Subject: Tender for self-driving taxi cars

Our city transport department wants to run a driverless taxi service in districts that buses serve badly. We need 500 self-driving electric taxi cars a year, each with five seats, five doors and a payload of 375 kg. In the first years a safety operator rides along, so the normal driving controls stay. One hand action must cut the drive while steering and brakes stay alive. With or without an operator, a single electrical failure must not take away both steering and braking.

A shift is 200 km in eight hours, with air conditioning, in rain and from -20 to +45 °C. The car must recharge within ten hours from our posts (GB/T 20234.2, 250 V, 32 A). Our workshop is equipped for 350 V traction systems. The car must hold 120 km/h on the ring road, start fully loaded on a 20 % ramp, and turn round within 13 m between kerbs. It must see all round, over parked cars up to 1.7 m high.

Depot bays are 5.0 m long and 2.5 m wide, mirrors included, under a 2.3 m barrier. Unladen, we need 150 mm of ground clearance and no more than 2,200 kg, for our hoists. The front carries a GA 36 plate, 440 x 140 mm. The car must gain national road approval.

We compare bids on price, but a car that stands idle costs us more than a dearer one. Think of a mid-range car, not a luxury one.

The builder is a small car maker that does its own metalwork and moulding. It has no robot welding line, and it can't pay for a large dedicated tool for every hidden piece. Its stores are small, so pieces that repeat are welcome.

---

## What the shift asks of the car

I take 1,920 kg empty and 2,295 kg loaded. These cases size the car:

- **Ramp:** 2,295 × 9.81 × 0.196 = 4.4 kN at the tyres.
- **Braking at 1 g:** with the centre of gravity 0.6 m up, the front axle carries about 15 kN. One wheel brakes with 7.6 kN, which is 10 kN at its lower ball joint (× 940/718, the heights of the strut top).
- **Bumps:** three times the static load.
- **Steering at rest:** about 5 kN at the rack at full lock.

## Battery under the floor

Sixteen modules of 22 V and 150 Ah in series give 352 V and 52.8 kWh. They weigh 312 kg; with tub, lid, members, shield, cooling plates and junction box the pack is about 410 kg.

In the boot, the modules would move 1.67 m rearward and take 312 × 1.67/2.75 = 189 kg off the driven front axle. They would also fill the computer's place. Flat between the sills, the pack fills z = 168 to 335 mm. Fourteen M10 bolts hold it from below.

## One motor, two gear stages

A single motor of 340 N m and 114 kW drives the front axle, which leaves the rear free for bench, boot and computer. A single stage of 9 to 1 with a 21-tooth pinion of module 3 needs a wheel 567 mm across, which would hang 75 mm above the road. Two stages, 62/21 and 64/21, give the same ratio inside a case 224 mm above it.

| Place | Peak | Result |
|---|---|---|
| Layshaft | 340 × 62/21 = 1,004 N m | first wheel is shrunk on |
| Axle | 340 × 9.0 × 0.96 = 2,940 N m | 8.2 kN at the tyres |
| Half shaft, 27 mm | 1,470 N m | 380 MPa shear |
| Second mesh | 1,004/0.0315 = 31.9 kN | about 2,050 MPa contact |

Case-hardened teeth bear about 2,400 MPa in short bursts and 1,500 MPa for lasting life. At the continuous 45 % of torque the second mesh falls to about 1,375 MPa. Neither sum counts shock or uneven contact, so the gears' life isn't shown: rate them to ISO 6336 before release, and widen them if they fail. The layshaft's bearings each see 23 kN at peak, so they are cylindrical roller bearings. The differential runs in taper rollers and the rotor in ball bearings.

The bought steering gear gives 9 kN continuously against the 5 kN needed. At 75 mm/s it goes from lock to lock in 2.2 s.

## A shell from stock sections, dies only for what shows

Deep-drawn inner panels would need a large die for each hidden piece. A separate ladder frame would raise the floor over the battery. I weld rails, sills and posts from hollow section, with walls of 3 or 4 mm, to folded bulkheads and flat door rings. Dies are kept for doubly curved skins and trim, which can't be folded, for the hat sections that close pillars and roof bows, and for the battery's tub. Crush sleeves, post pads, cleats and bush eyes repeat around the car.

The front has struts on flat lower arms, because the strut carries the spring load. At the rear the spring stands on the arm, so two ribs stiffen that arm. The lower arms of each axle pivot on a subframe.

| Pieces | Material | Process and what it asks |
|---|---|---|
| Skins, roof | steel DC01, 0.8 mm | laser blank, pressed; no undercuts |
| Floors, bulkheads | steel DC01, 1.5 mm | laser-cut; bulkheads folded with 3 mm inner radii |
| Rails, sills, posts | S355 hollow section | sawn square |
| Lower arms | S355, 10 mm | laser-cut, flat |
| Bumpers, pod cover | PP | injection-moulded; draft |
| Claddings, arch trims | ASA | injection-moulded |
| Bright trim | stainless steel 304 | pressed, polished |
| Battery tub | aluminium 5052, 2 mm | pressed; 4° walls |
| Gear case | aluminium A356 | sand-cast, machined; one pattern for both halves |
| Gears, shafts | 16MnCr5 | turned, hobbed, hardened, ground |
| Knuckles | ductile iron | sand-cast, milled |
| Wheels | aluminium A356 | gravity die-cast, turned |

## Seeing over the next car

A lidar flat on the roof deck would look out at 1,690 mm, only 33 mm above the pod's side edge, and would miss the road within about 30 m. A mast 259 mm long lifts its centre to 1,961 mm. To the side, the pod then hides only the road within about 3 m of the car's flank. The 44 mm aluminium mast with its 1.9 kg load would vibrate at about 120 Hz on a rigid deck.

Three cameras look forward, one at each front corner and one rearward. Two radars stand on the crash beams.

The pod's cover is plastic on an aluminium base. Between front and rear screws, 1,197 mm apart, it grows 1,197 × 97e-6 × 50 = 5.8 mm more than the base in strong sun. The rear M6 screws therefore stand in slots 23 mm long, which allow 8.5 mm each way.

## Bought units and looms

Motor kit, bearings, differential, half shafts, steering gear, struts, dampers, hubs, calipers, seats, glass, lamps, latches, sensors and computer are bought.

Orange 350 V cables run from the pack's front to the inverter, whose fused outlets feed charger, compressor and heater. A 12 V trunk runs under the console to the boot. The pod's loom passes a roof grommet and goes down behind the rear bench. One coolant loop serves charger, inverter and motor, and a second serves the battery.

A latching stop button drops the enable line to inverter and contactors. Steering and brakes keep their 12 V supply.

## Building and servicing

1. Weld the shell.
2. Fit cabin, boot and front-bay units.
3. Raise the battery and bolt it up.
4. Raise the front subframe with drive and steering, then fit the column.
5. Build the rear suspension.
6. Hang the closures; fit outer panels, glass and trim.
7. Add pod and wheels.

The battery comes down after its 14 bolts and its plugs and hoses. The pod's cover comes off after four screws and the leads of its two antennas.

## Check against the brief

| Target | Verdict |
|---|---|
| 5.0 x 2.5 m bay, 2.3 m barrier | met: 4,490 long, about 2,270 over mirrors, 2,013 high |
| 2,200 kg | met by estimate: 1,920 kg; the pieces may add up to 50 kg more; to be weighed |
| 150 mm clearance | **not shown:** 168 mm is drawn on round tyres, and their flattening may use up the 18 mm to spare; work it out, and lengthen the springs to suit; a full load on the rear bench lowers the rear axle about 44 mm |
| Five seats, five doors, 375 kg | seats and doors met, with four doors at the sides and a tailgate; loaded ride to be tested |
| 350 V | met: 352 V |
| 200 km shift | **missed at -20 °C and under full cooling:** full heating takes 5 kW × 8 h = 40 of the 42 kWh left, and 3 kW of cooling leaves 0.09 kWh/km, where driving in town takes about 0.13 (estimated from 300 N of rolling and air drag and 0.03 kWh/km lost in stops, at 85 % efficiency); else to be tested: 0.21 kWh/km remains after 10 % reserve and 5.6 kWh for the driving kit |
| Ten-hour charge | met in mild weather: 52.8/(6.6 × 0.9) = 8.9 h; in frost to be tested |
| 120 km/h | geared for 180 km/h at 12,000 rpm; to be tested |
| 20 % ramp | met on dry road: 8.2 kN against 4.4 kN, for which the front tyres, with about 9 kN on them, need a friction of 0.5 where dry asphalt gives about 0.8; grip of the front tyres on a wet ramp to be tested |
| 13 m turn | met: about 11.8 m at worst, from the inner wheel's 38° |
| View over 1.7 m cars | height met, with the lidar at 1,961 mm; **missed along the flanks**; detection, and the view close to the car, to be tested |
| Cutting the drive | met: one push on the console's button cuts the motor's current, and the 12 V battery still feeds steering and brakes; how long it lasts is to be worked out |
| One electrical failure | **missed without an operator:** one distribution box feeds steering, booster and stability pump, and a single computer commands them; with an operator, wheel and pedal still act directly, but the effort is to be tested |
| Manual controls, charging inlet | steering wheel, pedals and inlet met; indicator stalk and drive selector still to be added |
| Number plate | fits, but its plinth is only 134 mm high, so the plate stands 6 mm over it, and its face falls back 13 mm toward the ends; it must become flat and 140 mm high |
| -20 to +45 °C, rain | to be tested |
| Road approval | to be tested |
| Price, idle time | not costed; repair times to be worked out |

The second supply path for steering and brakes isn't in the model yet and must come before release, because these cars will later run without an operator. The model has these other weak spots:

- The lidar can't see the road close beside the car, and there are no side lidars or ultrasonic sensors.
- The steering column is one straight shaft, so its behaviour in a frontal crash needs proof.
- Spur gears are simple to cut but will whine.
- Wings are welded on, which slows dent repairs; this stays open until they are bolted on.
- Door windows don't open.
- A front tyre clears its arch by an estimated 4 mm at full bump.

To do next; none of it is in the model that follows, and all of it holds up its release:

1. Fit a short-range lidar on each flank to watch the road beside the car.
2. Let the steering shaft telescope between universal joints, and work out its travel.
3. Lengthen the front bump stops to keep the largest permitted tyre off the arch; work out by how much, as it costs ride.
4. Add a controller on the second supply path that stops the car if the computer fails.
5. Ask the buyer whether a fuel-burning heater may warm the cabin in frost.
6. Order denser battery modules of the same size, to carry a shift under full cooling, and a charger that draws the posts' full 32 A. Check that the car still recharges in ten hours.

design.py (build123d, millimetres) builds the pieces and their assembly, and ends with product, the parts list, where each made piece names the folder of its shop programs. Its other words: bodies: what moves as one, the first standing still; joins: how the copies of a body hold; joints: a tree, each at 0 in the pose drawn; stops: copies that meet at the end of a range; loops: pins that close a linkage; couples: gears, screws, belts and cables; rolls: how it runs on the floor; springs: their two ends; cables: drawn only; order: each copy with the way it comes from, and how far; show: about six seconds of the product at work; along: threaded on before the wire is fixed; carries: the load of its use; yearly: how many are made in a year; spec: the ratings, loads, sizes and flows of such a product; drives: what moves each axis; tools: tool points with their payload; unit: two parts of one bought reducer or screw; tolerances: datums, sizes and fits that matter, by piece. Part 1 of 7:

FILE: design.py
import functools
import math
from bisect import bisect
from collections import namedtuple

from build123d import *
from OCP.Approx import Approx_IsoParametric  # OCP is build123d's own kernel
from OCP.BRepBuilderAPI import BRepBuilderAPI_MakeFace
from OCP.GeomAPI import GeomAPI_PointsToBSplineSurface
from OCP.TColgp import TColgp_Array2OfPnt

# x runs rearward from the front axle, y to the car's right, z up from the road.

WHEELBASE, TRACK, TYRE_R, TYRE_W = 2750, 1600, 359, 235
SKIN, TRIM, GLASS, GAP = 0.8, 3, 4, 4  # steel panels, plastic panels, panes, shut lines
ARCHES = ((-15, 350, 410), (WHEELBASE, 335, 400))  # centre x, centre z, radius of the opening
ARCH_TRIM, ARCH_CROWNS = 52, (10, 0)  # a front flare swells at its crown, over the steered tyre
HANDLES = ((1520, 905), (2480, 940))  # x, z


def curve(*rows):
    """A fair line through rows of (place, value): a natural cubic spline that runs on straight at its ends."""
    xs, ys = zip(*rows)
    n, h = len(xs), [b - a for a, b in zip(xs, xs[1:])]
    bend, lean = [0.0] * n, [0.0] * n
    for i in range(1, n - 1):
        pivot = 2 * (h[i - 1] + h[i]) - h[i - 1] * lean[i - 1]
        lean[i] = h[i] / pivot
        bend[i] = (6 * ((ys[i + 1] - ys[i]) / h[i] - (ys[i] - ys[i - 1]) / h[i - 1]) - h[i - 1] * bend[i - 1]) / pivot
    for i in range(n - 2, 0, -1):
        bend[i] -= lean[i] * bend[i + 1]
    slope = [(ys[i + 1] - ys[i]) / h[i] - h[i] * (2 * bend[i] + bend[i + 1]) / 6 for i in range(n - 1)]
    last = slope[-1] + h[-1] * bend[-2] / 2

    def value(x):
        i = bisect(xs, x) - 1
        if i < 0:
            return ys[0] + slope[0] * (x - xs[0])
        t = x - xs[i]
        if i == n - 1:
            return ys[i] + last * t
        return ys[i] + t * (slope[i] + t * (bend[i] / 2 + t * (bend[i + 1] - bend[i]) / (6 * h[i])))

    return value


def ease(v, start, end):
    """0 at start, 1 at end, and an S between."""
    t = min(max((v - start) / (end - start), 0), 1)
    return t * t * t * (10 + t * (6 * t - 15))


def ridge(v, half):
    return ease(abs(v), half, 0)


def blend(a, b, size):
    """The larger of a and b, with the corner between them rounded."""
    near = max(size - abs(a - b), 0) / size
    return max(a, b) + near**3 * size / 6


# The lines plan of the body
FLANK = curve((100, 850), (250, 884), (400, 900), (600, 910), (800, 917), (900, 914), (980, 896), (1060, 862), (1140, 826), (1300, 752), (1500, 640), (1700, 505))  # z, half width
WAIST = curve((-900, 40), (-400, 14), (200, 2), (1400, 0), (2500, 2), (3000, 8), (3600, 55))  # x, how far the flank draws in
BELT = curve((-900, 960), (0, 1015), (560, 1052), (1200, 1080), (1750, 1098), (2400, 1120), (3600, 1150))  # x, z of the window sills
BONNET = curve((-1000, 835), (-820, 925), (-700, 972), (-500, 1036), (-200, 1100), (100, 1137), (400, 1156), (900, 1160))  # x, z on the centre line
ROOF = curve((0, 900), (380, 1132), (800, 1358), (1150, 1503), (1340, 1556), (1600, 1597), (1900, 1613), (2300, 1604), (2800, 1550), (3200, 1476), (3700, 1360))
NOSE = curve((100, -815), (230, -872), (330, -884), (450, -890), (540, -892), (620, -880), (750, -876), (850, -858), (950, -815), (1100, -720))  # z, x on the centre line
NOSE_SWEEP = curve((-220, 13), (0, 0), (220, 13), (400, 50), (500, 84), (600, 128), (700, 184), (800, 256), (900, 350))  # y, how far the nose falls back
TAIL = curve((150, 3450), (330, 3552), (520, 3590), (680, 3582), (790, 3556), (950, 3552), (1070, 3534), (1160, 3488), (1300, 3374), (1450, 3226), (1700, 2940))
SCALLOP = curve((500, 800), (650, 690), (850, 545), (1200, 520), (1700, 560), (2200, 690), (2400, 760))  # x, z of the light catcher in the doors


def flank(x, z):
    """Half the width."""
    y = FLANK(z - (BELT(x) - 1080) * ease(z, 500, 1000)) - WAIST(x) - 90 * ease(x, 2100, 3700) * ease(z, 1000, 1500)
    for (cx, cz, r), swell in zip(ARCHES, ARCH_CROWNS):
        y += (19 + swell * ridge(x - cx, 300)) * ease(math.hypot(x - cx, max(z - cz, 0)), r + 190, r + 10)  # flares
    if 480 < x < 2420:
        y -= 20 * ease(x, 520, 900) * ease(x, 2400, 1900) * ease(z - SCALLOP(x), -70, 15) * ease(z - SCALLOP(x), 330, 0)
    for cx, cz in HANDLES:
        y -= 15 * ridge(math.hypot((x - cx) * 0.75, z - cz - 14), 72)  # finger dishes
    return y + 6 * ridge(z - BELT(x) + 140, 110) * ease(x, -200, 300)  # shoulder line


def crown(x, y):
    """The height of bonnet, windscreen and roof."""
    bonnet = BONNET(x) - y * y * (1.5e-4 + 0.2e-4 * ease(x, -300, -800)) - 45 * ease(x, 450, 900)
    bonnet += 11 * ridge(y - 420 - 0.17 * x, 120) * ease(x, -780, -450) + 5 * ridge(y, 130) * ease(x, 300, -300)  # swages
    return blend(bonnet, ROOF(x) - y * y * (1.35e-4 + 0.55e-4 * ease(x, 1600, 600)), 50)


def nose(y, z):
    return NOSE(z) + NOSE_SWEEP(y)


def body(x, y, z):
    """Below nought inside the body, above it outside."""
    y = abs(y)
    walls = blend(y - flank(x, z), 0.85 * (nose(y, z) - x), 210) if x < 1400 else blend(y - flank(x, z), 0.9 * (x + y * y * 1.7e-4 - TAIL(z)), 300 - 80 * ease(z, 900, 1250))
    return blend(walls, z - crown(x, y), 100 + 70 * ease(x, -800, -200) - 60 * ease(x, 300, 800))


def meet(form, start, way, guess=900.0):
    """How far a ray runs from inside a form to its skin."""
    off = lambda t: form(start[0] + t * way[0], start[1] + t * way[1], start[2] + t * way[2])
    near, far = guess - 20, guess + 20
    while (low := off(near)) > 0:
        near, far = near - 60, near
    while (high := off(far)) < 0:
        near, low, far = far, high, far + 60
    for _ in range(40):
        t = near - low * (far - near) / (high - low)
        if abs(miss := off(t)) < 1e-5:
            break
        near, low, far, high = (t, miss, far, high / 2 if abs(miss) > abs(low) / 2 else high) if miss < 0 else (near, low / 2 if miss > high / 2 else low, t, miss)
    return t


X, Y, Z = Vector(1, 0, 0), Vector(0, 1, 0), Vector(0, 0, 1)
Drilling = namedtuple("Drilling", "at along d depth tap sink", defaults=[0, 0])  # tap: the thread's depth; sink: the countersink's diameter


def spaced(start, end, step):
    count = max(round(abs(end - start) / step), 3)
    return [start + (end - start) * k / count for k in range(count + 1)]


def net(form, across, stations, first, last, count):
    """Sections of a form, square to the axis "across". In each, rays fan out from first to last, both (u, v, angle) or
    functions of the station; u and v are the other two axes in order. Each point comes with its inward normal."""
    put = lambda s, u, v: {"x": (s, u, v), "y": (u, s, v), "z": (u, v, s)}[across]
    sections = []
    for s in stations:
        ends, reach, points = [e(s) if callable(e) else e for e in (first, last)], 600.0, []
        for k in range(count + 1):
            u, v, angle = (a + (b - a) * k / count for a, b in zip(*ends))
            start, way = put(s, u, v), put(0, math.cos(math.radians(angle)), math.sin(math.radians(angle)))
            reach = meet(form, start, way, reach)
            at = [a + reach * b for a, b in zip(start, way)]
            points.append((Vector(at), -facing(form, at)))
        sections.append(points)
    return sections


def facing(form, at):
    """The outward normal of a form."""
    x, y, z = at
    return Vector(form(x + 1, y, z) - form(x - 1, y, z), form(x, y + 1, z) - form(x, y - 1, z), form(x, y, z + 1) - form(x, y, z - 1)).normalized()


def surface(sections, depth):
    """The fair face through the sections, at a depth under them."""
    grid = TColgp_Array2OfPnt(1, len(sections), 1, len(sections[0]))
    for i, points in enumerate(sections, 1):
        for j, (at, step) in enumerate(points, 1):
            grid.SetValue(i, j, (at + step * (depth(*at) if callable(depth) else depth)).to_pnt())
    fit = GeomAPI_PointsToBSplineSurface()
    fit.Interpolate(grid, Approx_IsoParametric, False)
    return Face(BRepBuilderAPI_MakeFace(fit.Surface(), 1e-7).Face())


def skin(sections, top, bottom):
    """What lies between two depths under the sections."""
    outer, inner = surface(sections, top), surface(sections, bottom)
    return Solid(Shell([outer, inner, *(Face.make_surface_from_curves(a, b) for a, b in zip(outer.edges(), inner.edges()))]))


FAIR = 9999  # a corner that is rounded as far as its sides allow


def turn_at(corners, k):
    """The ways back and on from a corner, and half the angle between them."""
    at = Vector(*corners[k][:2])
    back, on = ((Vector(*corners[(k + step) % len(corners)][:2]) - at) for step in (-1, 1))
    return back, on, max(min(math.radians(back.get_angle(on)), math.pi - 1e-6), 1e-6) / 2


def settled(corners):
    """Corners as (u, v, radius), with no radius larger than its sides allow."""
    out = []
    for k, c in enumerate(corners):
        back, on, half = turn_at(corners, k)
        out.append((c[0], c[1], min(c[2], 0.48 * min(back.length, on.length) * math.tan(half), 20000) if len(c) > 2 else 0))
    return out


def inset(corners, by):
    """The outline drawn in by so much; less than nought lets it out."""
    hand = math.copysign(1, sum(a[0] * b[1] - a[1] * b[0] for a, b in zip(corners, [*corners[1:], corners[0]])))
    out = []
    for k, (u, v, r) in enumerate(settled(corners)):
        back, on, half = turn_at(corners, k)
        convex, ahead = hand * math.copysign(1, on.cross(back).Z), (on.normalized() - back.normalized()).normalized()
        move = Vector(-ahead.Y, ahead.X) * (hand * by / math.sin(half))
        out.append((u + move.X, v + move.Y, r and max(r - convex * by, 2)))
    return out


def edges_round(corners):
    """The arcs and lines of an outline, in the order of its corners."""
    arcs, ends = [], []
    for k, (u, v, r) in enumerate(settled(corners)):
        back, on, half = turn_at(corners, k)
        at, back, on = Vector(u, v), back.normalized(), on.normalized()
        ends.append((at + back * (r / math.tan(half)), at + on * (r / math.tan(half))))
        if r:
            arcs.append(Edge.make_three_point_arc(ends[k][0], at + (back + on).normalized() * (r / math.sin(half) - r), ends[k][1]))
    return arcs + [Edge.make_line(ends[k - 1][1], ends[k][0]) for k in range(len(ends))]


def outline(corners):
    """A face through corners (u, v) or (u, v, radius)."""
    face = Face(Wire(edges_round(corners)))
    return face if face.normal_at().Z > 0 else -face


def both_sides(half, axis=0):
    """Half an outline, and its mirror image across the car's centre plane."""
    return [*half, *((*((-c[0], c[1]) if axis == 0 else (c[0], -c[1])), *c[2:]) for c in half[::-1])]


def oblong(u0, v0, u1, v1, r=0):
    return [(u0, v0, r), (u1, v0, r), (u1, v1, r), (u0, v1, r)]


def polar(radius, angle, about=(0, 0)):
    return about[0] + radius * math.cos(math.radians(angle)), about[1] + radius * math.sin(math.radians(angle))


def sweep_round(about, radius, start, end, count=4):
    """Corners of an outline that follows a circle from one angle to another."""
    step = (end - start) / count
    return [polar(radius, start, about), *((*polar(radius / math.cos(math.radians(step / 2)), start + step * (k + 0.5), about), radius) for k in range(count)), polar(radius, end, about)]


def prism(corners, along, start, end, draft=0):
    """An outline or a face pushed along an axis; its corners are (y, z), (x, z) or (x, y). With draft it narrows toward its end."""
    plane, way = {"x": (Plane.YZ, 1), "y": (Plane.XZ, -1), "z": (Plane.XY, 1)}[along]
    face, run = plane.offset(way * start) * (corners if isinstance(corners, Face) else outline(corners)), plane.z_dir * (way * (end - start))
    return Solid.extrude_taper(face, run, draft) if draft else Solid.extrude(face, run)


def rod(d, start, end):
    return Solid.make_cylinder(d / 2, (Vector(end) - Vector(start)).length, Plane(start, z_dir=Vector(end) - Vector(start)))


def block(x0, x1, y0, y1, z0, z1):
    return Solid.make_box(abs(x1 - x0), abs(y1 - y0), abs(z1 - z0), Plane((min(x0, x1), min(y0, y1), min(z0, z1))))


# A panel: sections, two depths under them, the outlines that it is trimmed to, and those that are pierced. Each outline is (corners, along, start, end).
Panel = namedtuple("Panel", "sections top bottom trims holes", defaults=[()])


def cropped(panel, margin=30):
    """As much of a panel's sections as its outlines need."""
    boxes = [prism(*trim).bounding_box() for trim in panel.trims]
    near = lambda at: all(lo - margin < v < hi + margin for box in boxes for v, lo, hi in zip(at, box.min, box.max))
    rows, columns = zip(*((i, j) for i, points in enumerate(panel.sections) for j, (at, _) in enumerate(points) if near(at)))
    return [points[max(min(columns) - 2, 0):max(columns) + 3] for points in panel.sections[max(min(rows) - 2, 0):max(rows) + 3]]


def stencil(panel):
    """The room that a panel's outlines leave."""
    with BuildPart() as room:
        add(prism(*panel.trims[0]))
        for trim in panel.trims[1:]:
            add(prism(*trim), mode=Mode.INTERSECT)
        for hole in panel.holes:
            add(prism(*hole), mode=Mode.SUBTRACT)
    return room.part


def trimmed(panel):
    with BuildPart() as piece:
        add(skin(cropped(panel), panel.top, panel.bottom), clean=False)
        add(stencil(panel), mode=Mode.INTERSECT, clean=False)
    return piece.part


def opposite(piece):
    """The right-hand piece to a left-hand one."""
    return mirror(piece, Plane.XZ)


def mirrored(holes):
    return [hole._replace(at=across(hole.at), along=across(hole.along)) for hole in holes]


def under(depth, shift=(0, 0, 0)):
    """The form that lies at a depth under the body's skin, itself shifted."""
    def form(x, y, z):
        x, y, z = x - shift[0], y - shift[1], z - shift[2]
        here = body(x, y, z)
        return here / math.hypot(body(x + 0.1, y, z) - here, body(x, y + 0.1, z) - here, body(x, y, z + 0.1) - here) * 0.1 + depth
    return form


def hit(start, way, form=body):
    return Vector(start) + Vector(way) * meet(form, tuple(start), tuple(way), 300)


# ---------------------------------------------------------------- Outer panels

BOND = 0.08  # between faces that are bonded or lap-welded
HEM, DRAFT = SKIN + BOND, 0.7
LEFT = ("y", -1000, -300)  # what is trimmed as seen from the left
RING_Y, RING_T, DOOR_BACK_Y = 803, 3, 830  # the outside of the door ring, and the back of the inner doors
HOUSE_GAP, HOUSE_LIFT, HOUSE_T = 70, 15, 1.2  # the wheelhouses stand so far outside the arches, and so much higher
HOUSES = [(x, z + HOUSE_LIFT, r + HOUSE_GAP) for x, z, r in ARCHES]
POD_FEET, ROOF_PORT = [(x, y) for x in (1480, 1980) for y in (-430, 430)], (1440, 0)
DOOR_FOOT, BUMPER_TOP, ROOF_EDGE_Y, ROOF_END = 255, 700, 560, 3130
WIPER_SPINDLES = ((446, -480), (390, 110))

# Shut lines as seen from the side, (x, z)
WING_LINE = [(558, DOOR_FOOT), (545, 700, FAIR), (540, 950, FAIR), (590, 1055)]
SPLIT_LINE = [(1600, DOOR_FOOT), (1642, 450, FAIR), (1690, 760, FAIR), (1700, 960, FAIR), (1738, 1095)]
SPLIT_TOP, LIGHT_TIP, KICK = (1850, 1513), (2965, 1351, 10), (2592, 1187)
FRONT_ARC = [(670, 1140, FAIR), (1000, 1322, FAIR), (1330, 1452, FAIR), (1620, 1504, FAIR)]
REAR_ARC = [(2100, 1509, FAIR), (2560, 1428, FAIR)]
KICK_FOOT = (2440, 1118, 300)
QUARTER_LINE = [KICK, (2664, 1095, FAIR), (2694, 900, FAIR), *sweep_round(ARCHES[1][:2], ARCHES[1][2] + ARCH_TRIM + 5, 98, 180)[:-1], (2293, DOOR_FOOT)]
TAILGATE_LINE = [(ROOF_END, 1700), (ROOF_END, 1400, 300), (3290, 1150, FAIR), (3395, 980, FAIR), (3410, BUMPER_TOP)]
FRONT_DOOR = [*WING_LINE, *FRONT_ARC, SPLIT_TOP, *SPLIT_LINE[::-1]]
REAR_DOOR = [*SPLIT_LINE, SPLIT_TOP, *REAR_ARC, LIGHT_TIP, *QUARTER_LINE]
FRONT_SKIN = [*WING_LINE, *SPLIT_LINE[::-1]]
REAR_SKIN = [*SPLIT_LINE, KICK_FOOT, *QUARTER_LINE]
DAYLIGHT = [WING_LINE[-1], *FRONT_ARC, SPLIT_TOP, *REAR_ARC, LIGHT_TIP, KICK, KICK_FOOT, SPLIT_LINE[-1]]
FRONT_LIGHT = [(800, 1092, 8), (815, 1180, 8), (1020, 1298, FAIR), (1340, 1420, FAIR), (1620, 1472, FAIR), (1765, 1478, 15), (1595, 1118, 15)]
REAR_LIGHT = [(1835, 1126, 15), (1935, 1481, 15), (2120, 1476, FAIR), (2405, 1424, 40), (2415, 1300, FAIR), (2360, 1143, 10)]
QUARTER_LIGHT = [(2392, 1146, 8), (2445, 1300, FAIR), (2437, 1418, 8), (2865, 1340, 8), (2470, 1160, 60)]
CLADDING_TOP = [(558, 368), (760, 402, FAIR), (1330, 434, FAIR), (1850, 456, FAIR), (2295, 394)]
BRIGHT_STRIP = [(540, 342), (540, 362), (1000, 380, FAIR), (1900, 410, FAIR), (2270, 366, 4), (2270, 351, 4), (1640, 365, FAIR)]
FLAP = [(205, 955, 35), (472, 970, 30), (472, 798, 25), (330, 812, FAIR), (212, 872, 40)]
LAMP_TIP, LAMP_FOOT, BUMPER_SEAM = (-160, 932, 14), (-372, 852), (-255, 728)
TAIL_LAMP = [(2985, 1100, 3), (3150, 1112, FAIR), (3300, 1106, 3), (3368, 996, 3), (3200, 1000, 60)]
TAIL_LAMP_POCKET = [(3100, 1088, 8), (3285, 1088, 10), (3328, 1016, 10), (3215, 1018, 40)]
# as seen from above, (x, y)
BONNET_EDGE = [(-796, -180, FAIR), (-778, -400, FAIR), (-752, -515), (-645, -684, FAIR), (-480, -784, FAIR), (-310, -824, FAIR), (-195, -832), (350, -828, 110), (505, -672, 12), (400, -480, FAIR), (335, -200, FAIR)]
SCREEN = [(425, -200, FAIR), (470, -480, FAIR), (530, -668, 15), (630, -716, 120), (1000, -656, FAIR), (1295, -596, 25), (1175, -400, FAIR), (1135, -150, FAIR)]
# as seen from the front, (y, z)
GRILLE_FRAME = [(-180, 924, FAIR), (-475, 888, 260), (-604, 800, 14), (-449, 598, 50), (-200, 596, FAIR)]
GRILLE_CREST = [(-180, 906, FAIR), (-452, 872, 200), (-558, 797, 12), (-438, 614, 42), (-200, 612, FAIR)]
GRILLE_BLADE = [(-590, 816), (-606, 814, 10), (-765, 812, 2), (-765, 803, 2), (-606, 790, 10), (-600, 788), (-606, 800)]
GRILLE_MOUTH = [(-180, 888, FAIR), (-432, 858, 140), (-516, 797, 14), (-426, 630, 34), (-200, 628, FAIR)]
GRILLE_BARS, BAR_PITCH, BAR_W = 12, 77, 17
BUMPER_BROW = [(-425, 604, 45), (-535, 785, 20), (-800, 790, FAIR), (-868, 802, FAIR), (-900, 850), (-960, 850)]
BUMPER_CHIN = [(-960, 330), (-625, 338, 160), (-440, 464, 160)]
RECESS = [(-472, 556, 25), (-548, 690, 20), (-812, 694, 45), (-838, 438, 20), (-672, 438, 110), (-570, 496, FAIR)]
FOG_BEZEL = [(-548, 563, 5), (-614, 620, 16), (-772, 620, 14), (-806, 468, 6), (-690, 480, 40), (-610, 534, FAIR)]
BLADES = ([(-228, 566, 6), (-428, 556, 150), (-640, 426, 150), (-836, 426, 6), (-806, 374, 30), (-636, 372, 150), (-438, 484, 150), (-228, 490, 6)],
          [(-240, 532, 9), (-438, 526, 150), (-640, 410, 150), (-818, 412, 9), (-802, 385, 12), (-637, 383, 150), (-438, 496, 150), (-240, 501, 9)])
FOG_LAMP = [(-622, 571, 10), (-622, 601, 10), (-758, 606, 8), (-758, 566, 8)]
PLATE_W, PLATE_H, PLATE_Z = 440, 140, 450  # GA 36 number plate
# as seen from behind
REAR_SCREEN = [(-430, 1392, 40), (-640, 1270, FAIR), (-756, 1140, 20), (-300, 1150, FAIR)]
LAMP_BAR_LEAD, FOG_LEAD = (660, 1050), (-700, 586)  # where the leads pass the panels


def arch(k, more=0, foot=100):
    cx, cz, r = ARCHES[k]
    return [(cx + r + more, foot), *sweep_round((cx, cz), r + more, 0, 180, 6), (cx - r - more, foot)]


def port(at, size=10):
    """A hole for a lead or a screw."""
    return oblong(at[0] - size / 2, at[1] - size / 2, at[0] + size / 2, at[1] + size / 2, 0.43 * size)


def eyelet(at, d):
    """A round hole."""
    return oblong(at[0] - d / 2, at[1] - d / 2, at[0] + d / 2, at[1] + d / 2, d / 2)


@functools.cache
def flank_net():
    return net(body, "x", spaced(330, 3450, 35), (-300, 170, 180), lambda x: (-430 + 200 * ease(x, 3000, 3450), 900, 90), 68)


@functools.cache
def wing_net():
    return net(body, "x", spaced(-520, 690, 30), (-500, 170, 180), (-590, 750, 90), 48)


@functools.cache
def nose_net():
    return net(body, "z", spaced(190, 1000, 19), (-230, -300, -80), (-230, 300, -280), 124)


@functools.cache
def tail_net():
    return net(body, "z", spaced(250, 770, 40), (2950, -250, -92), (2950, 250, 92), 60)


@functools.cache
def bonnet_net():
    return net(body, "y", spaced(-856, 856, 36), lambda y: (-620 + y * y * 3.2e-4, 680, 133 + 14 * ease(abs(y), 150, 520) - 10 * ease(abs(y), 640, 856)), (560, 700, 90), 36)


@functools.cache
def roof_net():
    fan = lambda side: lambda x: (side * (390 - 120 * ease(x, 600, 1500)), crown(x, 0) - 450, 90 - side * 46)
    return net(body, "x", [*spaced(280, 700, 28), *spaced(740, 2960, 50), *spaced(3000, 3180, 30)], fan(-1), fan(1), 44)


@functools.cache
def tailgate_net():
    return net(body, "y", spaced(-830, 830, 36), (3000, 640, 0), lambda y: (3020 + 150 * ease(abs(y), 600, 900), 900, 90 - 30 * ease(abs(y), 600, 900)), 40)


def bonnet():
    return Panel(bonnet_net(), 0, SKIN, [(inset(both_sides(BONNET_EDGE, 1), GAP / 2), "z", 800, 1300)])


def make_bonnet():
    return trimmed(bonnet())


def make_ornament():
    """The blade on the bonnet's nose."""
    return trimmed(Panel(bonnet_net(), -9, -BOND, [([(-720, 0, 2), (-640, -10, FAIR), (-495, 0, 1), (-640, 10, FAIR)], "z", 800, 1300)]))


def wing(flap=True):
    side = [BUMPER_SEAM, LAMP_FOOT, (-205, 910, FAIR), LAMP_TIP, (-200, 970), (-200, 1250), (600, 1250), *WING_LINE[::-1], (558, 215), (300, 215), (300, 500)]
    plan = [(-400, -1000), (-400, -833), *BONNET_EDGE[6:9], (530, -650), (700, -690), (700, -1000)]
    return Panel(wing_net(), 0, SKIN, [(inset(side, GAP / 2), *LEFT), (inset(plan, GAP / 2), "z", 200, 1300)], [(arch(0, 6), *LEFT)] + [(FLAP, *LEFT)] * flap)


def make_left_wing():
    return trimmed(wing())


def make_right_wing():
    return opposite(trimmed(wing(flap=False)))


def charge_flap():
    return Panel(wing_net(), 0, TRIM, [(inset(FLAP, 3), *LEFT)])


def make_charge_flap():
    return trimmed(charge_flap())


def body_side():
    side = [(600, 1700), (600, 1066), *FRONT_ARC, SPLIT_TOP, *REAR_ARC, LIGHT_TIP, *QUARTER_LINE[:4], (2690, 600), (2850, 600), (2850, BUMPER_TOP), *TAILGATE_LINE[::-1]]
    plan = [(500, -1000), (500, -700), (640, -696, 120), (1000, -636, FAIR), (1330, -ROOF_EDGE_Y, 400), (3500, -ROOF_EDGE_Y), (3500, -1000)]
    return Panel(flank_net(), 0, SKIN, [(inset(side, GAP / 2), *LEFT), (plan, "z", 200, 1700)], [(arch(1, 6), *LEFT), (TAIL_LAMP_POCKET, *LEFT)])


@functools.cache
def make_left_body_side():
    return trimmed(body_side())


def make_right_body_side():
    return opposite(make_left_body_side())


def roof():
    edge = [(1118, -150, FAIR), (1158, -400, FAIR), (1262, -ROOF_EDGE_Y - 16, 10), (ROOF_END - GAP / 2, -ROOF_EDGE_Y - 16, 5)]
    ports = [(port(at, 28), "z", 1400, 1700) for at in POD_FEET] + [(eyelet(ROOF_PORT, 27.5), "z", 1400, 1700)]
    return Panel(roof_net(), HEM, HEM + SKIN, [(both_sides(edge, 1), "z", 1300, 1700)], ports)


def make_roof():
    return trimmed(roof())


def make_windscreen():
    return trimmed(Panel(roof_net(), -GLASS - 0.5, -BOND, [(both_sides(SCREEN, 1), "z", 1050, 1700)]))


def cowl():
    """The black panel between bonnet and windscreen; its rear edge lies under the glass."""
    edge = [(342, -200, FAIR), (407, -478, FAIR), (495, -636, 4), (540, -636, 4), (490, -480, FAIR), (445, -200, FAIR)]
    notches = [(oblong(300, y - 17, x + 20, y + 17, 14), "z", 1050, 1300) for x, y in WIPER_SPINDLES]
    return Panel(roof_net(), 0, 4, [(both_sides(edge, 1), "z", 1050, 1300)], notches)


def make_cowl():
    return trimmed(cowl())


def arch_trim(k):
    cx, cz, r = ARCHES[k]
    rim = sweep_round((cx, cz), r + ARCH_TRIM, (4, 0)[k], 180, 6)
    foot = [(554, 222), (554, 366), (rim[0][0] + 4, 362, 10)] if k == 0 else [(WHEELBASE, 222), (WHEELBASE, 300), (rim[0][0], 300)]
    return Panel((wing_net, flank_net)[k](), -4 - BOND, -BOND, [([*foot, *rim[k == 0:], (rim[-1][0], 222)], "y", -940 - ARCH_CROWNS[k], -850, DRAFT)], [(arch(k), "y", -941 - ARCH_CROWNS[k], -849, -DRAFT)])


@functools.cache
def make_left_front_arch_trim():
    return trimmed(arch_trim(0))


def make_right_front_arch_trim():
    return opposite(make_left_front_arch_trim())


@functools.cache
def make_left_rear_arch_trim():
    return trimmed(arch_trim(1))


def make_right_rear_arch_trim():
    return opposite(make_left_rear_arch_trim())


# ---------------------------------------------------------------- Doors: 0 is the front one, 1 the rear

HANDLE_SPAN, FRAME_T = 190, 2
MIRROR_FOOT, HANDLE_LEADS = (806, 1050), [(x - HANDLE_SPAN / 2 - 13, z) for x, z in HANDLES]


def door_skin(k):
    screws = [(HANDLES[k][0] + s * HANDLE_SPAN / 2, HANDLES[k][1]) for s in (-1, 1)] + [(MIRROR_FOOT[0] + s * 22, MIRROR_FOOT[1]) for s in (-1, 1) if k == 0]
    leads = [HANDLE_LEADS[k]] + [MIRROR_FOOT] * (k == 0)
    return Panel(flank_net(), 0, SKIN, [(inset((FRONT_SKIN, REAR_SKIN)[k], GAP / 2), *LEFT)], [(port(at, 7), *LEFT) for at in screws + leads])


def window_frame(k):
    """Its foot laps behind the door's skin."""
    above = [(500, 1024), (2750, 1092), (3100, 1092), (3100, 1700), (500, 1700)]
    holes = ([FRONT_LIGHT, *(port((MIRROR_FOOT[0] + s * 22, MIRROR_FOOT[1]), 9) for s in (-1, 0, 1))], [REAR_LIGHT, QUARTER_LIGHT])[k]
    return Panel(flank_net(), HEM, HEM + FRAME_T, [(inset((FRONT_DOOR, REAR_DOOR)[k], GAP / 2 + 1), *LEFT), (above, *LEFT)], [(hole, *LEFT) for hole in holes])


def door_glass(k):
    """Bonded behind the frame, with no winder"""
    pane = (FRONT_LIGHT, [*REAR_LIGHT[:3], (2560, 1398, FAIR), *QUARTER_LIGHT[3:], REAR_LIGHT[-1]])[k]
    return Panel(flank_net(), HEM + FRAME_T + BOND, HEM + FRAME_T + BOND + GLASS, [(inset(pane, -10), *LEFT)])


def window_surround(k):
    return Panel(flank_net(), 0.2, SKIN, [(inset((FRONT_DOOR, REAR_DOOR)[k], GAP / 2), *LEFT), (inset(DAYLIGHT, 1), *LEFT)], [(inset(DAYLIGHT, 15), *LEFT)])


def cladding(k):
    band = [(500, 200), (500, 360), *CLADDING_TOP, (2400, 380), (2400, 200)]
    return Panel(flank_net(), -TRIM - BOND, -BOND, [(inset((FRONT_SKIN, REAR_SKIN)[k], GAP / 2 + 2), *LEFT), (band, *LEFT)])


def bright_strip(k):
    return Panel(flank_net(), -TRIM - 0.6 - 2 * BOND, -TRIM - 2 * BOND, [(inset((FRONT_SKIN, REAR_SKIN)[k], GAP / 2 + 5), *LEFT), (BRIGHT_STRIP, *LEFT)])


@functools.cache
def make_left_front_door_skin():
    return trimmed(door_skin(0))


def make_right_front_door_skin():
    return opposite(make_left_front_door_skin())


@functools.cache
def make_left_rear_door_skin():
    return trimmed(door_skin(1))


def make_right_rear_door_skin():
    return opposite(make_left_rear_door_skin())


@functools.cache
def make_left_front_window_frame():
    return trimmed(window_frame(0))


def make_right_front_window_frame():
    return opposite(make_left_front_window_frame())


@functools.cache
def make_left_rear_window_frame():
    return trimmed(window_frame(1))


def make_right_rear_window_frame():
    return opposite(make_left_rear_window_frame())


@functools.cache
def make_left_front_door_glass():
    return trimmed(door_glass(0))


def make_right_front_door_glass():
    return opposite(make_left_front_door_glass())


@functools.cache
def make_left_rear_door_glass():
    return trimmed(door_glass(1))


def make_right_rear_door_glass():
    return opposite(make_left_rear_door_glass())


@functools.cache
def make_left_front_window_surround():
    return trimmed(window_surround(0))


def make_right_front_window_surround():
    return opposite(make_left_front_window_surround())


@functools.cache
def make_left_rear_window_surround():
    return trimmed(window_surround(1))


def make_right_rear_window_surround():
    return opposite(make_left_rear_window_surround())


@functools.cache
def make_left_front_cladding():
    return trimmed(cladding(0))


def make_right_front_cladding():
    return opposite(make_left_front_cladding())


@functools.cache
def make_left_rear_cladding():
    return trimmed(cladding(1))


def make_right_rear_cladding():
    return opposite(make_left_rear_cladding())


@functools.cache
def make_left_front_bright_strip():
    return trimmed(bright_strip(0))


def make_right_front_bright_strip():
    return opposite(make_left_front_bright_strip())


@functools.cache
def make_left_rear_bright_strip():
    return trimmed(bright_strip(1))


def make_right_rear_bright_strip():
    return opposite(make_left_rear_bright_strip())


# ---------------------------------------------------------------- Nose

AHEAD = ("x", -1000, -100)  # what is trimmed as seen from the front
BUMPER_T, GRILLE_BACK_T, GRILLE_T, BEZEL_T = 5, 4, 4.6, 2.5
BUMPER_FACE, GRILLE_SEAT, BUMPER_GATE_Z = 0.3, -GRILLE_BACK_T - BOND, 512
BOSS_X, BOSS_Z, BOSS_Y = (-860, 3560), (490, 510), (-170, -130, 130, 170)  # front and rear
END_BOSSES, GRILLE_BOSS = (Vector(-495, -833, 745), Vector(3450, -760, 620)), (-822, 670)
BLADE_HEIGHTS, CREST_HEIGHT, BAR_HEIGHT, FIN_DEPTH, SLOT_Z, SLOT_HALF = (7, 16), 16, 15, 32, 756, 84
FOG_FLOOR = Plane((-742, -560, 0), x_dir=(-0.7, 1, 0), z_dir=(-1, -0.7, 0))  # of the corner recess
FOG_DEPTH, FOG_RIM, FOG_LAMP_T, RECESS_WALL = 48, 9, 26, 5.8  # along x, but the rim's width square to it


def on_nose(y, z, depth):
    """A place at a depth under the nose, and the way out of it."""
    at = hit((-500, y, z), -X)
    out = facing(body, at)
    return at - out * depth, out


def nose_level(depth):
    """For each y and z, the x that lies at a depth under the nose."""
    return lambda y, z: hit((-400, y, z), -X, under(depth)).X


def fog_level(back):
    """The same for the floor of the corner recess, or so far behind it."""
    return lambda y, z: FOG_FLOOR.origin.X + back - (y - FOG_FLOOR.origin.Y) * FOG_FLOOR.z_dir.Y / FOG_FLOOR.z_dir.X


def draped(corners, level):
    """An outline in y and z, laid on a level."""
    return [Edge.make_spline([Vector(level(p.X, p.Y), p.X, p.Y) for k in range(7) for p in [edge @ (k / 6)]], parameters=list(range(7))) for edge in edges_round(corners)]


def relief(*levels, hoop=False):
    """A solid whose walls run straight from each outline on its level to the next. Its ends are flat; a hoop closes on itself."""
    rims = [draped(*level) for level in levels]
    walls = [Face.make_surface_from_curves(a, b) for near, far in zip(rims, rims[1:] + rims[:1] * hoop) for a, b in zip(near, far)]
    solid = Solid(Shell(walls + ([] if hoop else [Face(Wire(rims[0])), Face(Wire(rims[-1]))])))
    return solid if solid.volume > 0 else Solid(solid.wrapped.Reversed())


def at_x(x):
    return lambda y, z: x


def nose_layer(corners, top, bottom):
    """The nose between two depths, round an outline in y and z."""
    return skin(cropped(Panel(nose_net(), 0, 0, [(corners, *AHEAD)])), top, bottom)


def pushed(sections, depth, way):
    """Sections at a depth under the given ones, from which further depths run along one way."""
    return [[(at + step * depth, way) for at, step in points] for points in sections]


def bumper_bosses(k):
    """Screw bosses on a bumper's back, which end inside its wall."""
    way = Vector(2 * k - 1, 0, 0)
    feet = [*(Vector(BOSS_X[k], y, BOSS_Z[k]) for y in BOSS_Y), END_BOSSES[k], across(END_BOSSES[k])]
    return [(at, way, (hit(at - way * 100, way, under(2.6)) - at).length) for at in feet]


def grille_bosses():
    return [(at, -X, (hit(at + X * 100, -X, under(-GRILLE_BACK_T)) - at).length - FIN_DEPTH - 2) for y in BOSS_Y for at in [Vector(GRILLE_BOSS[0], y, GRILLE_BOSS[1])]]


def boss(at, way, length):
    """Its root is cut to the slope of the wall."""
    cone = lambda small, large, high: Solid.make_cone(small, large, high, Plane(at, z_dir=way))
    root = at + way * length
    return cone(4.3, 4.9, length + 20).split(Plane(root, z_dir=facing(body, root)), Keep.BOTTOM).cut(cone(1.7, 1.55, min(length - 4, 16)))


def fog_seat(y, z, back=0):
    return Vector(fog_level(FOG_DEPTH - BEZEL_T + back)(y, z), y, z)


def fog_threads():
    return [Drilling(fog_seat(FOG_LEAD[0] + s * 32, FOG_LEAD[1]), FOG_FLOOR.z_dir, 4, 12) for s in (-1, 1)]


def plate_threads():
    return [Drilling(*on_nose(s * 70, PLATE_Z + 90, BUMPER_FACE), 6, 8.5) for s in (-1, 1)]


def fog_holes():
    """Through the bezel's back: for the lamp's screws, and for its lead."""
    return [Drilling(at + FOG_FLOOR.z_dir, -FOG_FLOOR.z_dir, d, 6) for at, d in [*((h.at, 4.5) for h in fog_threads()), (fog_seat(*FOG_LEAD), 12)]]


def front_bumper_holes():
    return [Drilling(h.at + h.along, -h.along, 7, 8) for h in plate_threads()]


def front_bumper():
    seam = [(-1000, 100), (-1000, 1000), (LAMP_FOOT[0], 1000), LAMP_FOOT, BUMPER_SEAM, (-255, 100)]
    trims = [(both_sides([*BUMPER_BROW, *BUMPER_CHIN]), *AHEAD), (inset(seam, GAP / 2), "y", -1000, 1000)]
    return Panel(nose_net(), BUMPER_FACE, BUMPER_FACE + BUMPER_T, trims, [(arch(0, 6), "y", -1000, 1000)])


def recess():
    """The left corner recess: facets that fall to a flat floor."""
    rim = inset(RECESS, -1)
    return relief((rim, at_x(-950)), (rim, nose_level(-1.5)), (inset(FOG_BEZEL, -1), fog_level(0)))


def fog_opening():
    """Through the recess's floor, for the bezel's pocket."""
    edge = inset(FOG_BEZEL, FOG_RIM - BEZEL_T - 2)
    return relief((edge, fog_level(-3)), (inset(edge, 0.7), fog_level(RECESS_WALL + 1)))


def blade(k, wall=0):
    """A step of the left blade, which runs from the number plate down under the recess. With wall, the room inside it."""
    foot, height = inset(BLADES[k], 0.5 * wall), BLADE_HEIGHTS[k]
    top, base = inset(foot, 5), wall + 2 - BLADE_HEIGHTS[0] * k
    return relief((foot, at_x(-420)), (foot, nose_level(base)), (top, nose_level(wall - height - 1)), (top, at_x(-950))) & nose_layer(BLADES[0], wall - height, base - 0.5)


def left_and_right(*solids):
    return [one for solid in solids for one in (solid, opposite(solid))]


def bumper_relief():
    """What stands on the bumper's face and what is sunk into it; then the same for its back."""
    bowl = Location(X * RECESS_WALL) * recess() & nose_layer(RECESS, BUMPER_T / 2, 80)
    return (left_and_right(blade(0).fuse(blade(1))), left_and_right(recess().fuse(fog_opening())),
            left_and_right(bowl) + [boss(*b) for b in bumper_bosses(0)], left_and_right(blade(0, BUMPER_T).fuse(blade(1, BUMPER_T))))


def make_front_bumper():
    blades, recesses, bowls_and_bosses, hollows = bumper_relief()
    with BuildPart() as bumper:
        add(trimmed(front_bumper()), clean=False)
        add(bowls_and_bosses + blades, clean=False)
        add(hollows + recesses, mode=Mode.SUBTRACT, clean=False)
    return drilled(bumper.part, front_bumper_holes())


def make_number_plate():
    """With its plinth, which follows the bumper and hides the mark of its gate."""
    plate_ = trimmed(Panel(nose_net(), -10, BUMPER_FACE - BOND, [(oblong(-PLATE_W / 2, PLATE_Z, PLATE_W / 2, PLATE_Z + PLATE_H - 6, 8), *AHEAD)]))
    return drilled(plate_, [*plate_threads(), Drilling(*on_nose(0, BUMPER_GATE_Z, 1), 14, 4)])


CHIN_Z, CHIN_JUT, INTAKE_DEPTH, LIP_T = 296, 32, 22, 4.2


def chin(x, y, z):
    """The black lip: a ledge juts out along its foot, and the intake lies back over it."""
    y = abs(y)
    jut = CHIN_JUT * ease(z, CHIN_Z + 26, CHIN_Z - 26) * ease(y, 870, 640)
    return body(x + jut - INTAKE_DEPTH * ease(z, CHIN_Z - 10, CHIN_Z + 30) * ease(y + 1.35 * (z - 400), 470, 400) * ease(z, 446, 406), y, z)


@functools.cache
def chin_net():
    return net(chin, "z", spaced(200, 500, 10), (-230, -300, -80), (-230, 300, -280), 96)


def front_lip():
    edge = [(-440, 480, 160), (-625, 354, 160), (-960, 346), (-960, 222), (-700, 222, FAIR), (-450, 240, FAIR)]
    intake = [both_sides([(-385 - 1.3 * (400 - z), z, 4), (-385 - 1.3 * (414 - z), z - 14, 4)]) for z in range(348, 410, 26)]
    top = BUMPER_FACE + BUMPER_T + BOND
    return Panel(chin_net(), top, top + LIP_T, [(both_sides(edge), "x", -1000, -380)], [(arch(0, 6), "y", -1000, 1000), *((slot, *AHEAD) for slot in intake)])


def make_front_lip():
    return trimmed(front_lip())


BAR_Y = [BAR_PITCH * (k - (GRILLE_BARS - 1) / 2) for k in range(GRILLE_BARS)]


def grille_back():
    edge = both_sides([(-180, 922, FAIR), (-410, 895, FAIR), (-520, 868, 20), (-598, 815, 4), (-690, 811, 2), (-690, 800, 2), (-600, 789, 10), (-449, 597, 52), (-200, 594, FAIR)])
    return Panel(nose_net(), -GRILLE_BACK_T, 0, [(edge, "x", -1000, -600)])


def grille_pockets(wall=0):
    """The pockets between the grille's fins. With wall, they grow by so much."""
    fins = [outline(oblong(y - BAR_W / 2 + wall, 500, y + BAR_W / 2 - wall, 1000)) for y in BAR_Y]
    toes = [outline(oblong(s * BAR_Y[-1], SLOT_Z + way * (SLOT_HALF + wall), s * 600, SLOT_Z + way * 200)) for s in (-1, 1) for way in (-1, 1)]  # the outermost slots end blunt
    slots = outline(inset(both_sides(GRILLE_MOUTH), 1 - wall)).cut(*fins, *toes).faces()
    start = lambda slot: nose_level(-GRILLE_BACK_T - 6)(max(abs(slot.center().X) - BAR_PITCH / 2, 0), 640)
    layer = skin(pushed(cropped(grille_back()), -GRILLE_BACK_T, X), wall - 2, FIN_DEPTH + wall)
    return (Compound([prism(slot, "x", start(slot), start(slot) + 130, 1.2) for slot in slots]) & layer).solids()


def grille_posts():
    post = lambda plane, length: Solid.extrude_taper(plane * outline(oblong(-3.6, -3.6, 3.6, 3.6, 3)), plane.z_dir * length, -0.6).cut(Solid.make_cone(1.7, 1.6, length - 2.8, plane))
    return [post(Plane(at, z_dir=way), length) for at, way, length in grille_bosses()]


def make_grille_back():
    with BuildPart() as back:
        add(trimmed(grille_back()), clean=False)
        add(grille_pockets(GRILLE_BACK_T), clean=False)
        add(grille_pockets(), mode=Mode.SUBTRACT, clean=False)
        add(grille_posts(), clean=False)
    return back.part


def eased_wall(wall, y, z):
    """The grille's wall is taken thinner where the nose leans back, at its top and its sides."""
    return wall * (1 - max(0.33 * ease(z, 830, 890), 0.22 * ease(abs(y), 420, 500)))


def grille_bar(y, wall):
    """The round nose of a fin, from crest to crest of the frame."""
    span = (outline(both_sides(GRILLE_CREST)) & outline(oblong(y - 0.5, 500, y + 0.5, 1000))).bounding_box()
    seat, sunk = nose_level(GRILLE_SEAT), 6
    section = lambda z, t: Wire([Edge.make_ellipse(BAR_HEIGHT + sunk - t, BAR_W / 2 - 0.3 - t, Plane((seat(y, z) + sunk, y, z)))])
    return Solid.make_loft([section(z, eased_wall(wall, y, z)) for z in spaced(span.min.Y + wall / 2, span.max.Y - wall / 2, 24)])


@functools.cache
def grille_form(wall=0):
    """The frame, a ridge all round, and the bars. With wall, the room inside them."""
    foot, crest = nose_level(GRILLE_SEAT + 2 + wall / 4), lambda y, z: nose_level(GRILLE_SEAT - CREST_HEIGHT + eased_wall(wall, y, z))(y, z)
    drawn = lambda line, by: [inset(both_sides(line), by(eased_wall(wall, y, z)))[k] for k, (y, z, _) in enumerate(both_sides(line))]
    land = lambda t: 3.5 - 0.6 * t
    frame = relief((drawn(GRILLE_FRAME, lambda t: t), foot), (drawn(GRILLE_CREST, lambda t: -land(t)), crest), (drawn(GRILLE_CREST, land), crest), (drawn(GRILLE_MOUTH, lambda t: -t), foot), hoop=True)
    return frame.fuse(*(grille_bar(y, wall) for y in BAR_Y))


def make_grille():
    with BuildPart() as grille:
        add(grille_form(), clean=False)
        add(nose_layer(both_sides(GRILLE_FRAME), GRILLE_SEAT, 40), mode=Mode.SUBTRACT, clean=False)
        add(grille_form(GRILLE_T), mode=Mode.SUBTRACT, clean=False)
    return grille.part


def grille_blade():
    """The bright strip that runs on from the grille under a headlamp."""
    return Panel(nose_net(), GRILLE_SEAT - SKIN, GRILLE_SEAT, [(GRILLE_BLADE, *AHEAD)])


def make_left_grille_blade():
    return trimmed(grille_blade())


def make_right_grille_blade():
    return opposite(make_left_grille_blade())


def fog_pocket(wall=0):
    """The bezel's pocket, which runs straight back. With wall, its outside."""
    mouth = inset(FOG_BEZEL, FOG_RIM - wall)
    return relief((mouth, fog_level(wall / 2 - BEZEL_T / -FOG_FLOOR.z_dir.X - 0.5)), (inset(mouth, 2.5), fog_level(FOG_DEPTH - BEZEL_T - wall / FOG_FLOOR.z_dir.X)))


def fog_bezel_moulding():
    with BuildPart() as bezel:
        add(relief((FOG_BEZEL, fog_level(BEZEL_T / FOG_FLOOR.z_dir.X)), (FOG_BEZEL, fog_level(-BOND))))
        add(fog_pocket(BEZEL_T))
        add(fog_pocket(), mode=Mode.SUBTRACT)
    return bezel.part


@functools.cache
def make_left_fog_bezel():
    return drilled(fog_bezel_moulding(), fog_holes())


def make_right_fog_bezel():
    return opposite(make_left_fog_bezel())


def make_fog_lamp():
    """It stands on the pocket's back, with three reflector bowls; turned over, it serves the right side."""
    front = FOG_DEPTH - BEZEL_T - FOG_LAMP_T
    with BuildPart() as lamp_:
        add(relief((inset(FOG_LAMP, 3), fog_level(front)), (FOG_LAMP, fog_level(FOG_DEPTH - BEZEL_T))))
        for y in (-655, -692, -729):
            add(Solid.make_cone(16, 8, 7, Plane(fog_seat(y, FOG_LEAD[1], -FOG_LAMP_T - 0.5), z_dir=-FOG_FLOOR.z_dir)), mode=Mode.SUBTRACT)
    return drilled(lamp_.part, fog_threads())


def lamp_layer(top, bottom, by=0):
    """A layer of the headlamp, which fills the room between bonnet, wing, bumper and grille."""
    side = [(-900, 700), (-900, 1100), (-200, 1100), (-200, 970), LAMP_TIP, (-205, 910, FAIR), LAMP_FOOT, (-372, 700)]
    front = [(-512, 868), (-535, 785), *BUMPER_BROW[2:], (-960, 1100), (-512, 1100)]
    plan = [(-900, -515), *BONNET_EDGE[2:7], (-100, -832), (-100, -1000), (-900, -1000)]
    return Panel(nose_net(), top, bottom, [(inset(side, 2 + by), *LEFT), (inset(front, 3 + by), *AHEAD), (inset(plan, 2 + by), "z", 700, 1100)])


LAMP_ARM, APRON_Y, APRON_T = (-450, 868), -380, 3
LAMP_THREADS = [Drilling((LAMP_ARM[0] + s * 18, APRON_Y - APRON_T, LAMP_ARM[1]), -Y, 6, 16) for s in (-1, 1)]
LAMP_VIEW = Plane((0, 0, 0), x_dir=(*polar(1, -38), 0), z_dir=(*polar(1, -128), 0))  # the headlamp's inside is drawn as seen from the car's corner
LENS_BACK, LAMP_DEPTH, LAMP_WALL = 3.4, 70, 3
LAMP_BOWL = [(-232, 856, 4), (-196, 820, 8), (-40, 818, FAIR), (20, 802, FAIR), (150, 818, FAIR), (270, 864, FAIR), (378, 930, 8), (352, 950, 10), (200, 938, FAIR), (40, 914, FAIR)]
LIGHT_GUIDE = [(208, 932, 3), (280, 939, 25), (310, 905, 25), (205, 850, 2), (256, 900, 20)]
PROJECTOR = [(12, 816, 20), (22, 880, 20), (128, 884, 8), (176, 872, 10), (182, 896, 14), (156, 911, 10), (30, 892, 2), (28, 899, 2), (162, 920, 18), (206, 896, 20), (146, 826, 30)]
PROJECTOR_MOUTH = [(22, 824, 16), (31, 873, 16), (124, 876, 14), (160, 862, 10), (138, 833, 22)]
INDICATOR = [(-188, 828, 3), (-196, 846, 3), (-30, 868, 3), (-24, 834, 3)]
BARREL_AT, BARREL_D = Vector(-556, -770, 850), 44


def in_lamp(corners, top, bottom, holes=()):
    """An outline in the headlamp, between two depths behind its lens."""
    face = outline(corners).cut(*map(outline, holes)).face() if holes else outline(corners)
    return Solid.extrude(LAMP_VIEW.offset(700) * face, LAMP_VIEW.z_dir * 400) & skin(pushed(cropped(lamp_layer(0, 0)), LENS_BACK, -LAMP_VIEW.z_dir), top, bottom)


@functools.cache
def make_left_lamp_lens():
    return trimmed(lamp_layer(BUMPER_FACE, LENS_BACK - BOND))


def make_right_lamp_lens():
    return opposite(make_left_lamp_lens())


@functools.cache
def make_left_lamp_housing():
    x, z = LAMP_ARM
    with BuildPart() as housing:
        add(trimmed(lamp_layer(LENS_BACK, LENS_BACK + 5, 1)), clean=False)
        add(in_lamp(inset(LAMP_BOWL, -LAMP_WALL), 2, LAMP_DEPTH + LAMP_WALL), clean=False)
        add(prism(oblong(x - 28, z - 12, x + 28, z + 12, 5), "y", hit((x, -500, z), -Y, under(28)).Y, APRON_Y - APRON_T), clean=False)
        add(in_lamp(LAMP_BOWL, -2, LAMP_DEPTH), mode=Mode.SUBTRACT, clean=False)
    return drilled(housing.part, LAMP_THREADS)


def make_right_lamp_housing():
    return opposite(make_left_lamp_housing())


@functools.cache
def make_left_light_guide():
    return in_lamp(LIGHT_GUIDE, 3, LAMP_DEPTH - BOND)


def make_right_light_guide():
    return opposite(make_left_light_guide())


@functools.cache
def make_left_projector():
    """The bright shroud, and in it the barrel with its round lens, which looks straight ahead."""
    r = BARREL_D / 2
    barrel = place(BARREL_AT, -X) * turned([(0, -110), (r, -110), (r, 0), (r - 3, 0), (r - 4, 14, 16), (0, 16)])
    return in_lamp(PROJECTOR, 5, LAMP_DEPTH - BOND, [PROJECTOR_MOUTH]).fuse(barrel & in_lamp(inset(PROJECTOR_MOUTH, -4), 6, LAMP_DEPTH - 1))


def make_right_projector():
    return opposite(make_left_projector())


@functools.cache
def make_left_indicator():
    """A row of reflector cells."""
    cells = [[(u, 834 + 0.03 * (u + 180), 2), (u + 17, 834 + 0.03 * (u + 180), 2), (u + 17, 845 + 0.13 * (u + 180), 2), (u, 843 + 0.13 * (u + 180), 2)] for u in range(-180, -40, 22)]
    return in_lamp(INDICATOR, 14, LAMP_DEPTH - BOND, cells)


def make_right_indicator():
    return opposite(make_left_indicator())


# ---------------------------------------------------------------- Tail

BEHIND = ("x", 2800, 3700)
TAILGATE_OPENING = [(3560, 1368), (3268, 1368), (3316, 1284), (3400, 1172), (3560, 1172)]  # as seen from the side

SPOILER = [(ROOF_END + 4, 1600), (ROOF_END + 4, 1400, 300), (3198, 1306, 10), (3252, 1306, 12), (3310, 1392, 150), (3420, 1446, 40), (3430, 1600)]
QUARTER_GLASS = [(3184, 1306, 6), (3284, 1146, 6), (3290, 1122, 6), (3075, 1128, 20)]
TAIL_T, TAIL_LAMP_DEPTH, TAIL_LAMP_SWELL = 4.8, 45, 13
TAILGATE = [*TAILGATE_LINE, (3700, BUMPER_TOP), (3700, 1700)]


def tailgate():
    return Panel(tailgate_net(), 0, SKIN, [(inset(TAILGATE, GAP / 2), "y", -900, 900)], [(TAILGATE_OPENING, "y", -901, 901), (port(LAMP_BAR_LEAD), *BEHIND)])


def make_tailgate():
    return trimmed(tailgate())


TAIL_SEAL_LAPS, TAIL_SEAL_DEPTH = (14, 8), 12  # under the shell's edge and under the tailgate's, from the shut line


def make_tailgate_seal():
    """A hollow sponge ring on a steel carrier, behind the shut line."""
    outer, inner = inset(TAILGATE, -TAIL_SEAL_LAPS[0]), inset(TAILGATE, TAIL_SEAL_LAPS[1])
    with BuildPart() as seal:
        add(trimmed(Panel(tailgate_net(), SKIN + BOND, TAIL_SEAL_DEPTH, [(outer, "y", -900, 900)], [(inner, "y", -901, 901)])), clean=False)
        for panel in (roof(), rear_bumper()):
            add(trimmed(panel._replace(top=-5, bottom=panel.bottom + BOND)), mode=Mode.SUBTRACT, clean=False)
    return seal.part


def spoiler_form(x, y, z):
    """The roof's end, drawn out to the rear."""
    return body(x - 0.68 * blend(x - ROOF_END - 50, 0, 36), y, z)


def spoiler():
    """Its front edge lies on the tailgate; its lip and its square cheeks stand off the glass."""
    sections = net(spoiler_form, "x", spaced(3110, 3450, 12), (-400, 1250, 180), (400, 1250, 0), 90)
    return Panel(sections, -4 - BOND, -BOND, [(SPOILER, "y", -800, 800)])


def make_spoiler():
    return trimmed(spoiler())


def make_rear_screen():
    return trimmed(Panel(tailgate_net(), -GLASS - BOND, -BOND, [(both_sides(REAR_SCREEN), *BEHIND)]))


def make_lamp_bar():
    return trimmed(Panel(tailgate_net(), -TAIL_LAMP_SWELL, -BOND, [(both_sides([(-900, 1104), (-900, 998), (-480, 1010, FAIR), (-380, 1045, FAIR)]), *BEHIND), (inset(TAILGATE, 8), "y", -900, 900)]))


@functools.cache
def make_left_quarter_glass():
    """The rear screen's line runs on round the pillar."""
    return trimmed(Panel(flank_net(), -GLASS - BOND, -BOND, [(QUARTER_GLASS, *LEFT)]))


def make_right_quarter_glass():
    return opposite(make_left_quarter_glass())


def tail_lamp_face(x, y, z):
    """The lens swells from its tip to the car's corner."""
    return -5 - (TAIL_LAMP_SWELL - 3) * ease(x, 2900, 3330)


@functools.cache
def make_left_tail_lamp():
    """Its lens lies on the quarter, and its bowl in the pocket."""
    inward = pushed(cropped(Panel(flank_net(), 0, 0, [(TAIL_LAMP, *LEFT)])), 0, Y)
    with BuildPart() as lamp_:
        add(trimmed(Panel(flank_net(), tail_lamp_face, -BOND, [(TAIL_LAMP, *LEFT)])), clean=False)
        add(prism(inset(TAIL_LAMP_POCKET, 1.5), *LEFT) & skin(inward, -3, TAIL_LAMP_DEPTH), clean=False)
    return lamp_.part


def make_right_tail_lamp():
    return opposite(make_left_tail_lamp())


def rear_bumper():
    return Panel(tail_net(), BUMPER_FACE, BUMPER_FACE + TAIL_T, [(oblong(-960, 420, 960, BUMPER_TOP - GAP / 2), *BEHIND)], [(arch(1, 6), "y", -1000, 1000)])


def make_rear_bumper():
    return trimmed(rear_bumper()).fuse(*(boss(*b) for b in bumper_bosses(1)))


def rear_valance():
    top = BUMPER_FACE + TAIL_T + BOND
    return Panel(tail_net(), top, top + TAIL_T, [(oblong(-960, 300, 960, 440), *BEHIND)], [(arch(1, 6), "y", -1000, 1000)])


def make_rear_valance():
    return trimmed(rear_valance())


# ---------------------------------------------------------------- Shared features

PITCH = {3: 0.5, 4: 0.7, 5: 0.8, 6: 1, 8: 1.25, 10: 1.5, 12: 1.75, 14: 2, 16: 2, 20: 2.5, 22: 1.5}
HEX = {5: (8, 3.5, 4.7), 6: (10, 4, 5.2), 8: (13, 5.3, 6.8), 10: (16, 6.4, 8.4), 12: (18, 7.5, 10.8), 14: (21, 8.8, 12.8), 16: (24, 10, 14.8), 20: (30, 12.5, 18), 22: (27, 0, 5)}  # across flats, head, nut
HEADS = {("ISO4762", 4): (7, 4, 3), ("ISO4762", 6): (10, 6, 5), ("ISO4762", 8): (13, 8, 6), ("ISO7380", 3): (5.7, 1.65, 2), ("ISO7380", 4): (7.6, 2.2, 2.5), ("ISO7380", 5): (9.5, 2.75, 3),
         ("ISO7380", 6): (10.5, 3.3, 4), ("TAPPING", 4.2): (8, 3.5, 3)}  # head, its height, key


def place(at, z=Z, x=None):
    z = Vector(z).normalized()
    x = Vector(x) if x is not None else X if abs(z.X) < 0.9 else Y
    return Location(Plane(Vector(at), x_dir=x - z * x.dot(z), z_dir=z))


def across(v):
    """A point or a way on the left, carried over to the right."""
    return Vector(Vector(v).X, -Vector(v).Y, Vector(v).Z)


def pair(at, z=Z, x=None):
    """The left and the right place of a piece that serves both sides."""
    return [place(at, z, x), place(across(at), across(z), None if x is None else across(x))]


def pairs(spots, z=Z, x=None):
    """All the left places, then all the right ones."""
    return [pair(at, z, x)[side] for side in (0, 1) for at in spots]


def bored(hole):
    """What a drill, and a tap after it, take away."""
    at, along = Vector(hole.at), Vector(hole.along).normalized()
    if hole.sink:
        return rod(hole.d, at, at + along * hole.depth).fuse(Solid.make_cone(hole.sink / 2, 0, hole.sink / 2, Plane(at, z_dir=along)))
    if not hole.tap:
        return rod(hole.d, at, at + along * hole.depth)
    return rod(hole.d, at, at + along * hole.tap).fuse(rod(hole.d - PITCH[hole.d], at, at + along * hole.depth))


def drilled(piece, holes):
    with BuildPart() as part:
        add(piece)
        for hole in holes:
            add(bored(hole), mode=Mode.SUBTRACT)
    return part.part


def turned(profile, holes=()):
    """A piece revolved about z from corners (r, z) or (r, z, radius)."""
    with BuildPart() as part:
        revolve(Plane.XZ * outline(profile), Axis.Z)
    return drilled(part.part, holes)


def plate(corners, t, holes=(), cutouts=()):
    """A flat piece on z = 0, with round holes (x, y, d) and cut-out outlines."""
    with BuildPart() as part:
        with BuildSketch():
            add(outline(corners))
            for x, y, d in holes:
                with Locations((x, y)):
                    Circle(d / 2, mode=Mode.SUBTRACT)
            for cutout in cutouts:
                add(outline(cutout), mode=Mode.SUBTRACT)
        extrude(amount=t)
    return part.part


def band(line, t, radius):
    """The section of a sheet whose right-hand face follows a line of corners, bent to an inner radius."""
    points = [Vector(*p) for p in line]
    normals = [Vector(-(b - a).Y, (b - a).X).normalized() for a, b in zip(points, points[1:])]
    near, far = [], []
    for k, at in enumerate(points):
        a, b = normals[max(k - 1, 0)], normals[min(k, len(normals) - 1)]
        other, turn = at + (a + b) * (t / (1 + a.dot(b))), a.cross(b).Z
        near.append((at.X, at.Y, abs(turn) > 1e-6 and radius + t * (turn > 0)))
        far.append((other.X, other.Y, abs(turn) > 1e-6 and radius + t * (turn < 0)))
    return near + far[::-1]


def box_tube(w, h, wall, length, holes=()):
    """A length of hollow section along z from 0, w along x."""
    with BuildPart() as tube:
        with BuildSketch():
            RectangleRounded(w, h, 2 * wall)
            RectangleRounded(w - 2 * wall, h - 2 * wall, wall, mode=Mode.SUBTRACT)
        extrude(amount=length)
    return drilled(tube.part, holes)


def hexagon(d, low, high):
    flats = HEX[d][0]
    with BuildPart() as head:
        with BuildSketch(Plane.XY.offset(low)):
            RegularPolygon(flats / 2, 6, major_radius=False)
        extrude(amount=high - low)
    return head.part


def hex_bolt(d, length):
    with BuildPart() as bolt:
        add(hexagon(d, 0, HEX[d][1]))
        Cylinder(d / 2, length, align=(Align.CENTER, Align.CENTER, Align.MAX))
    return bolt.part
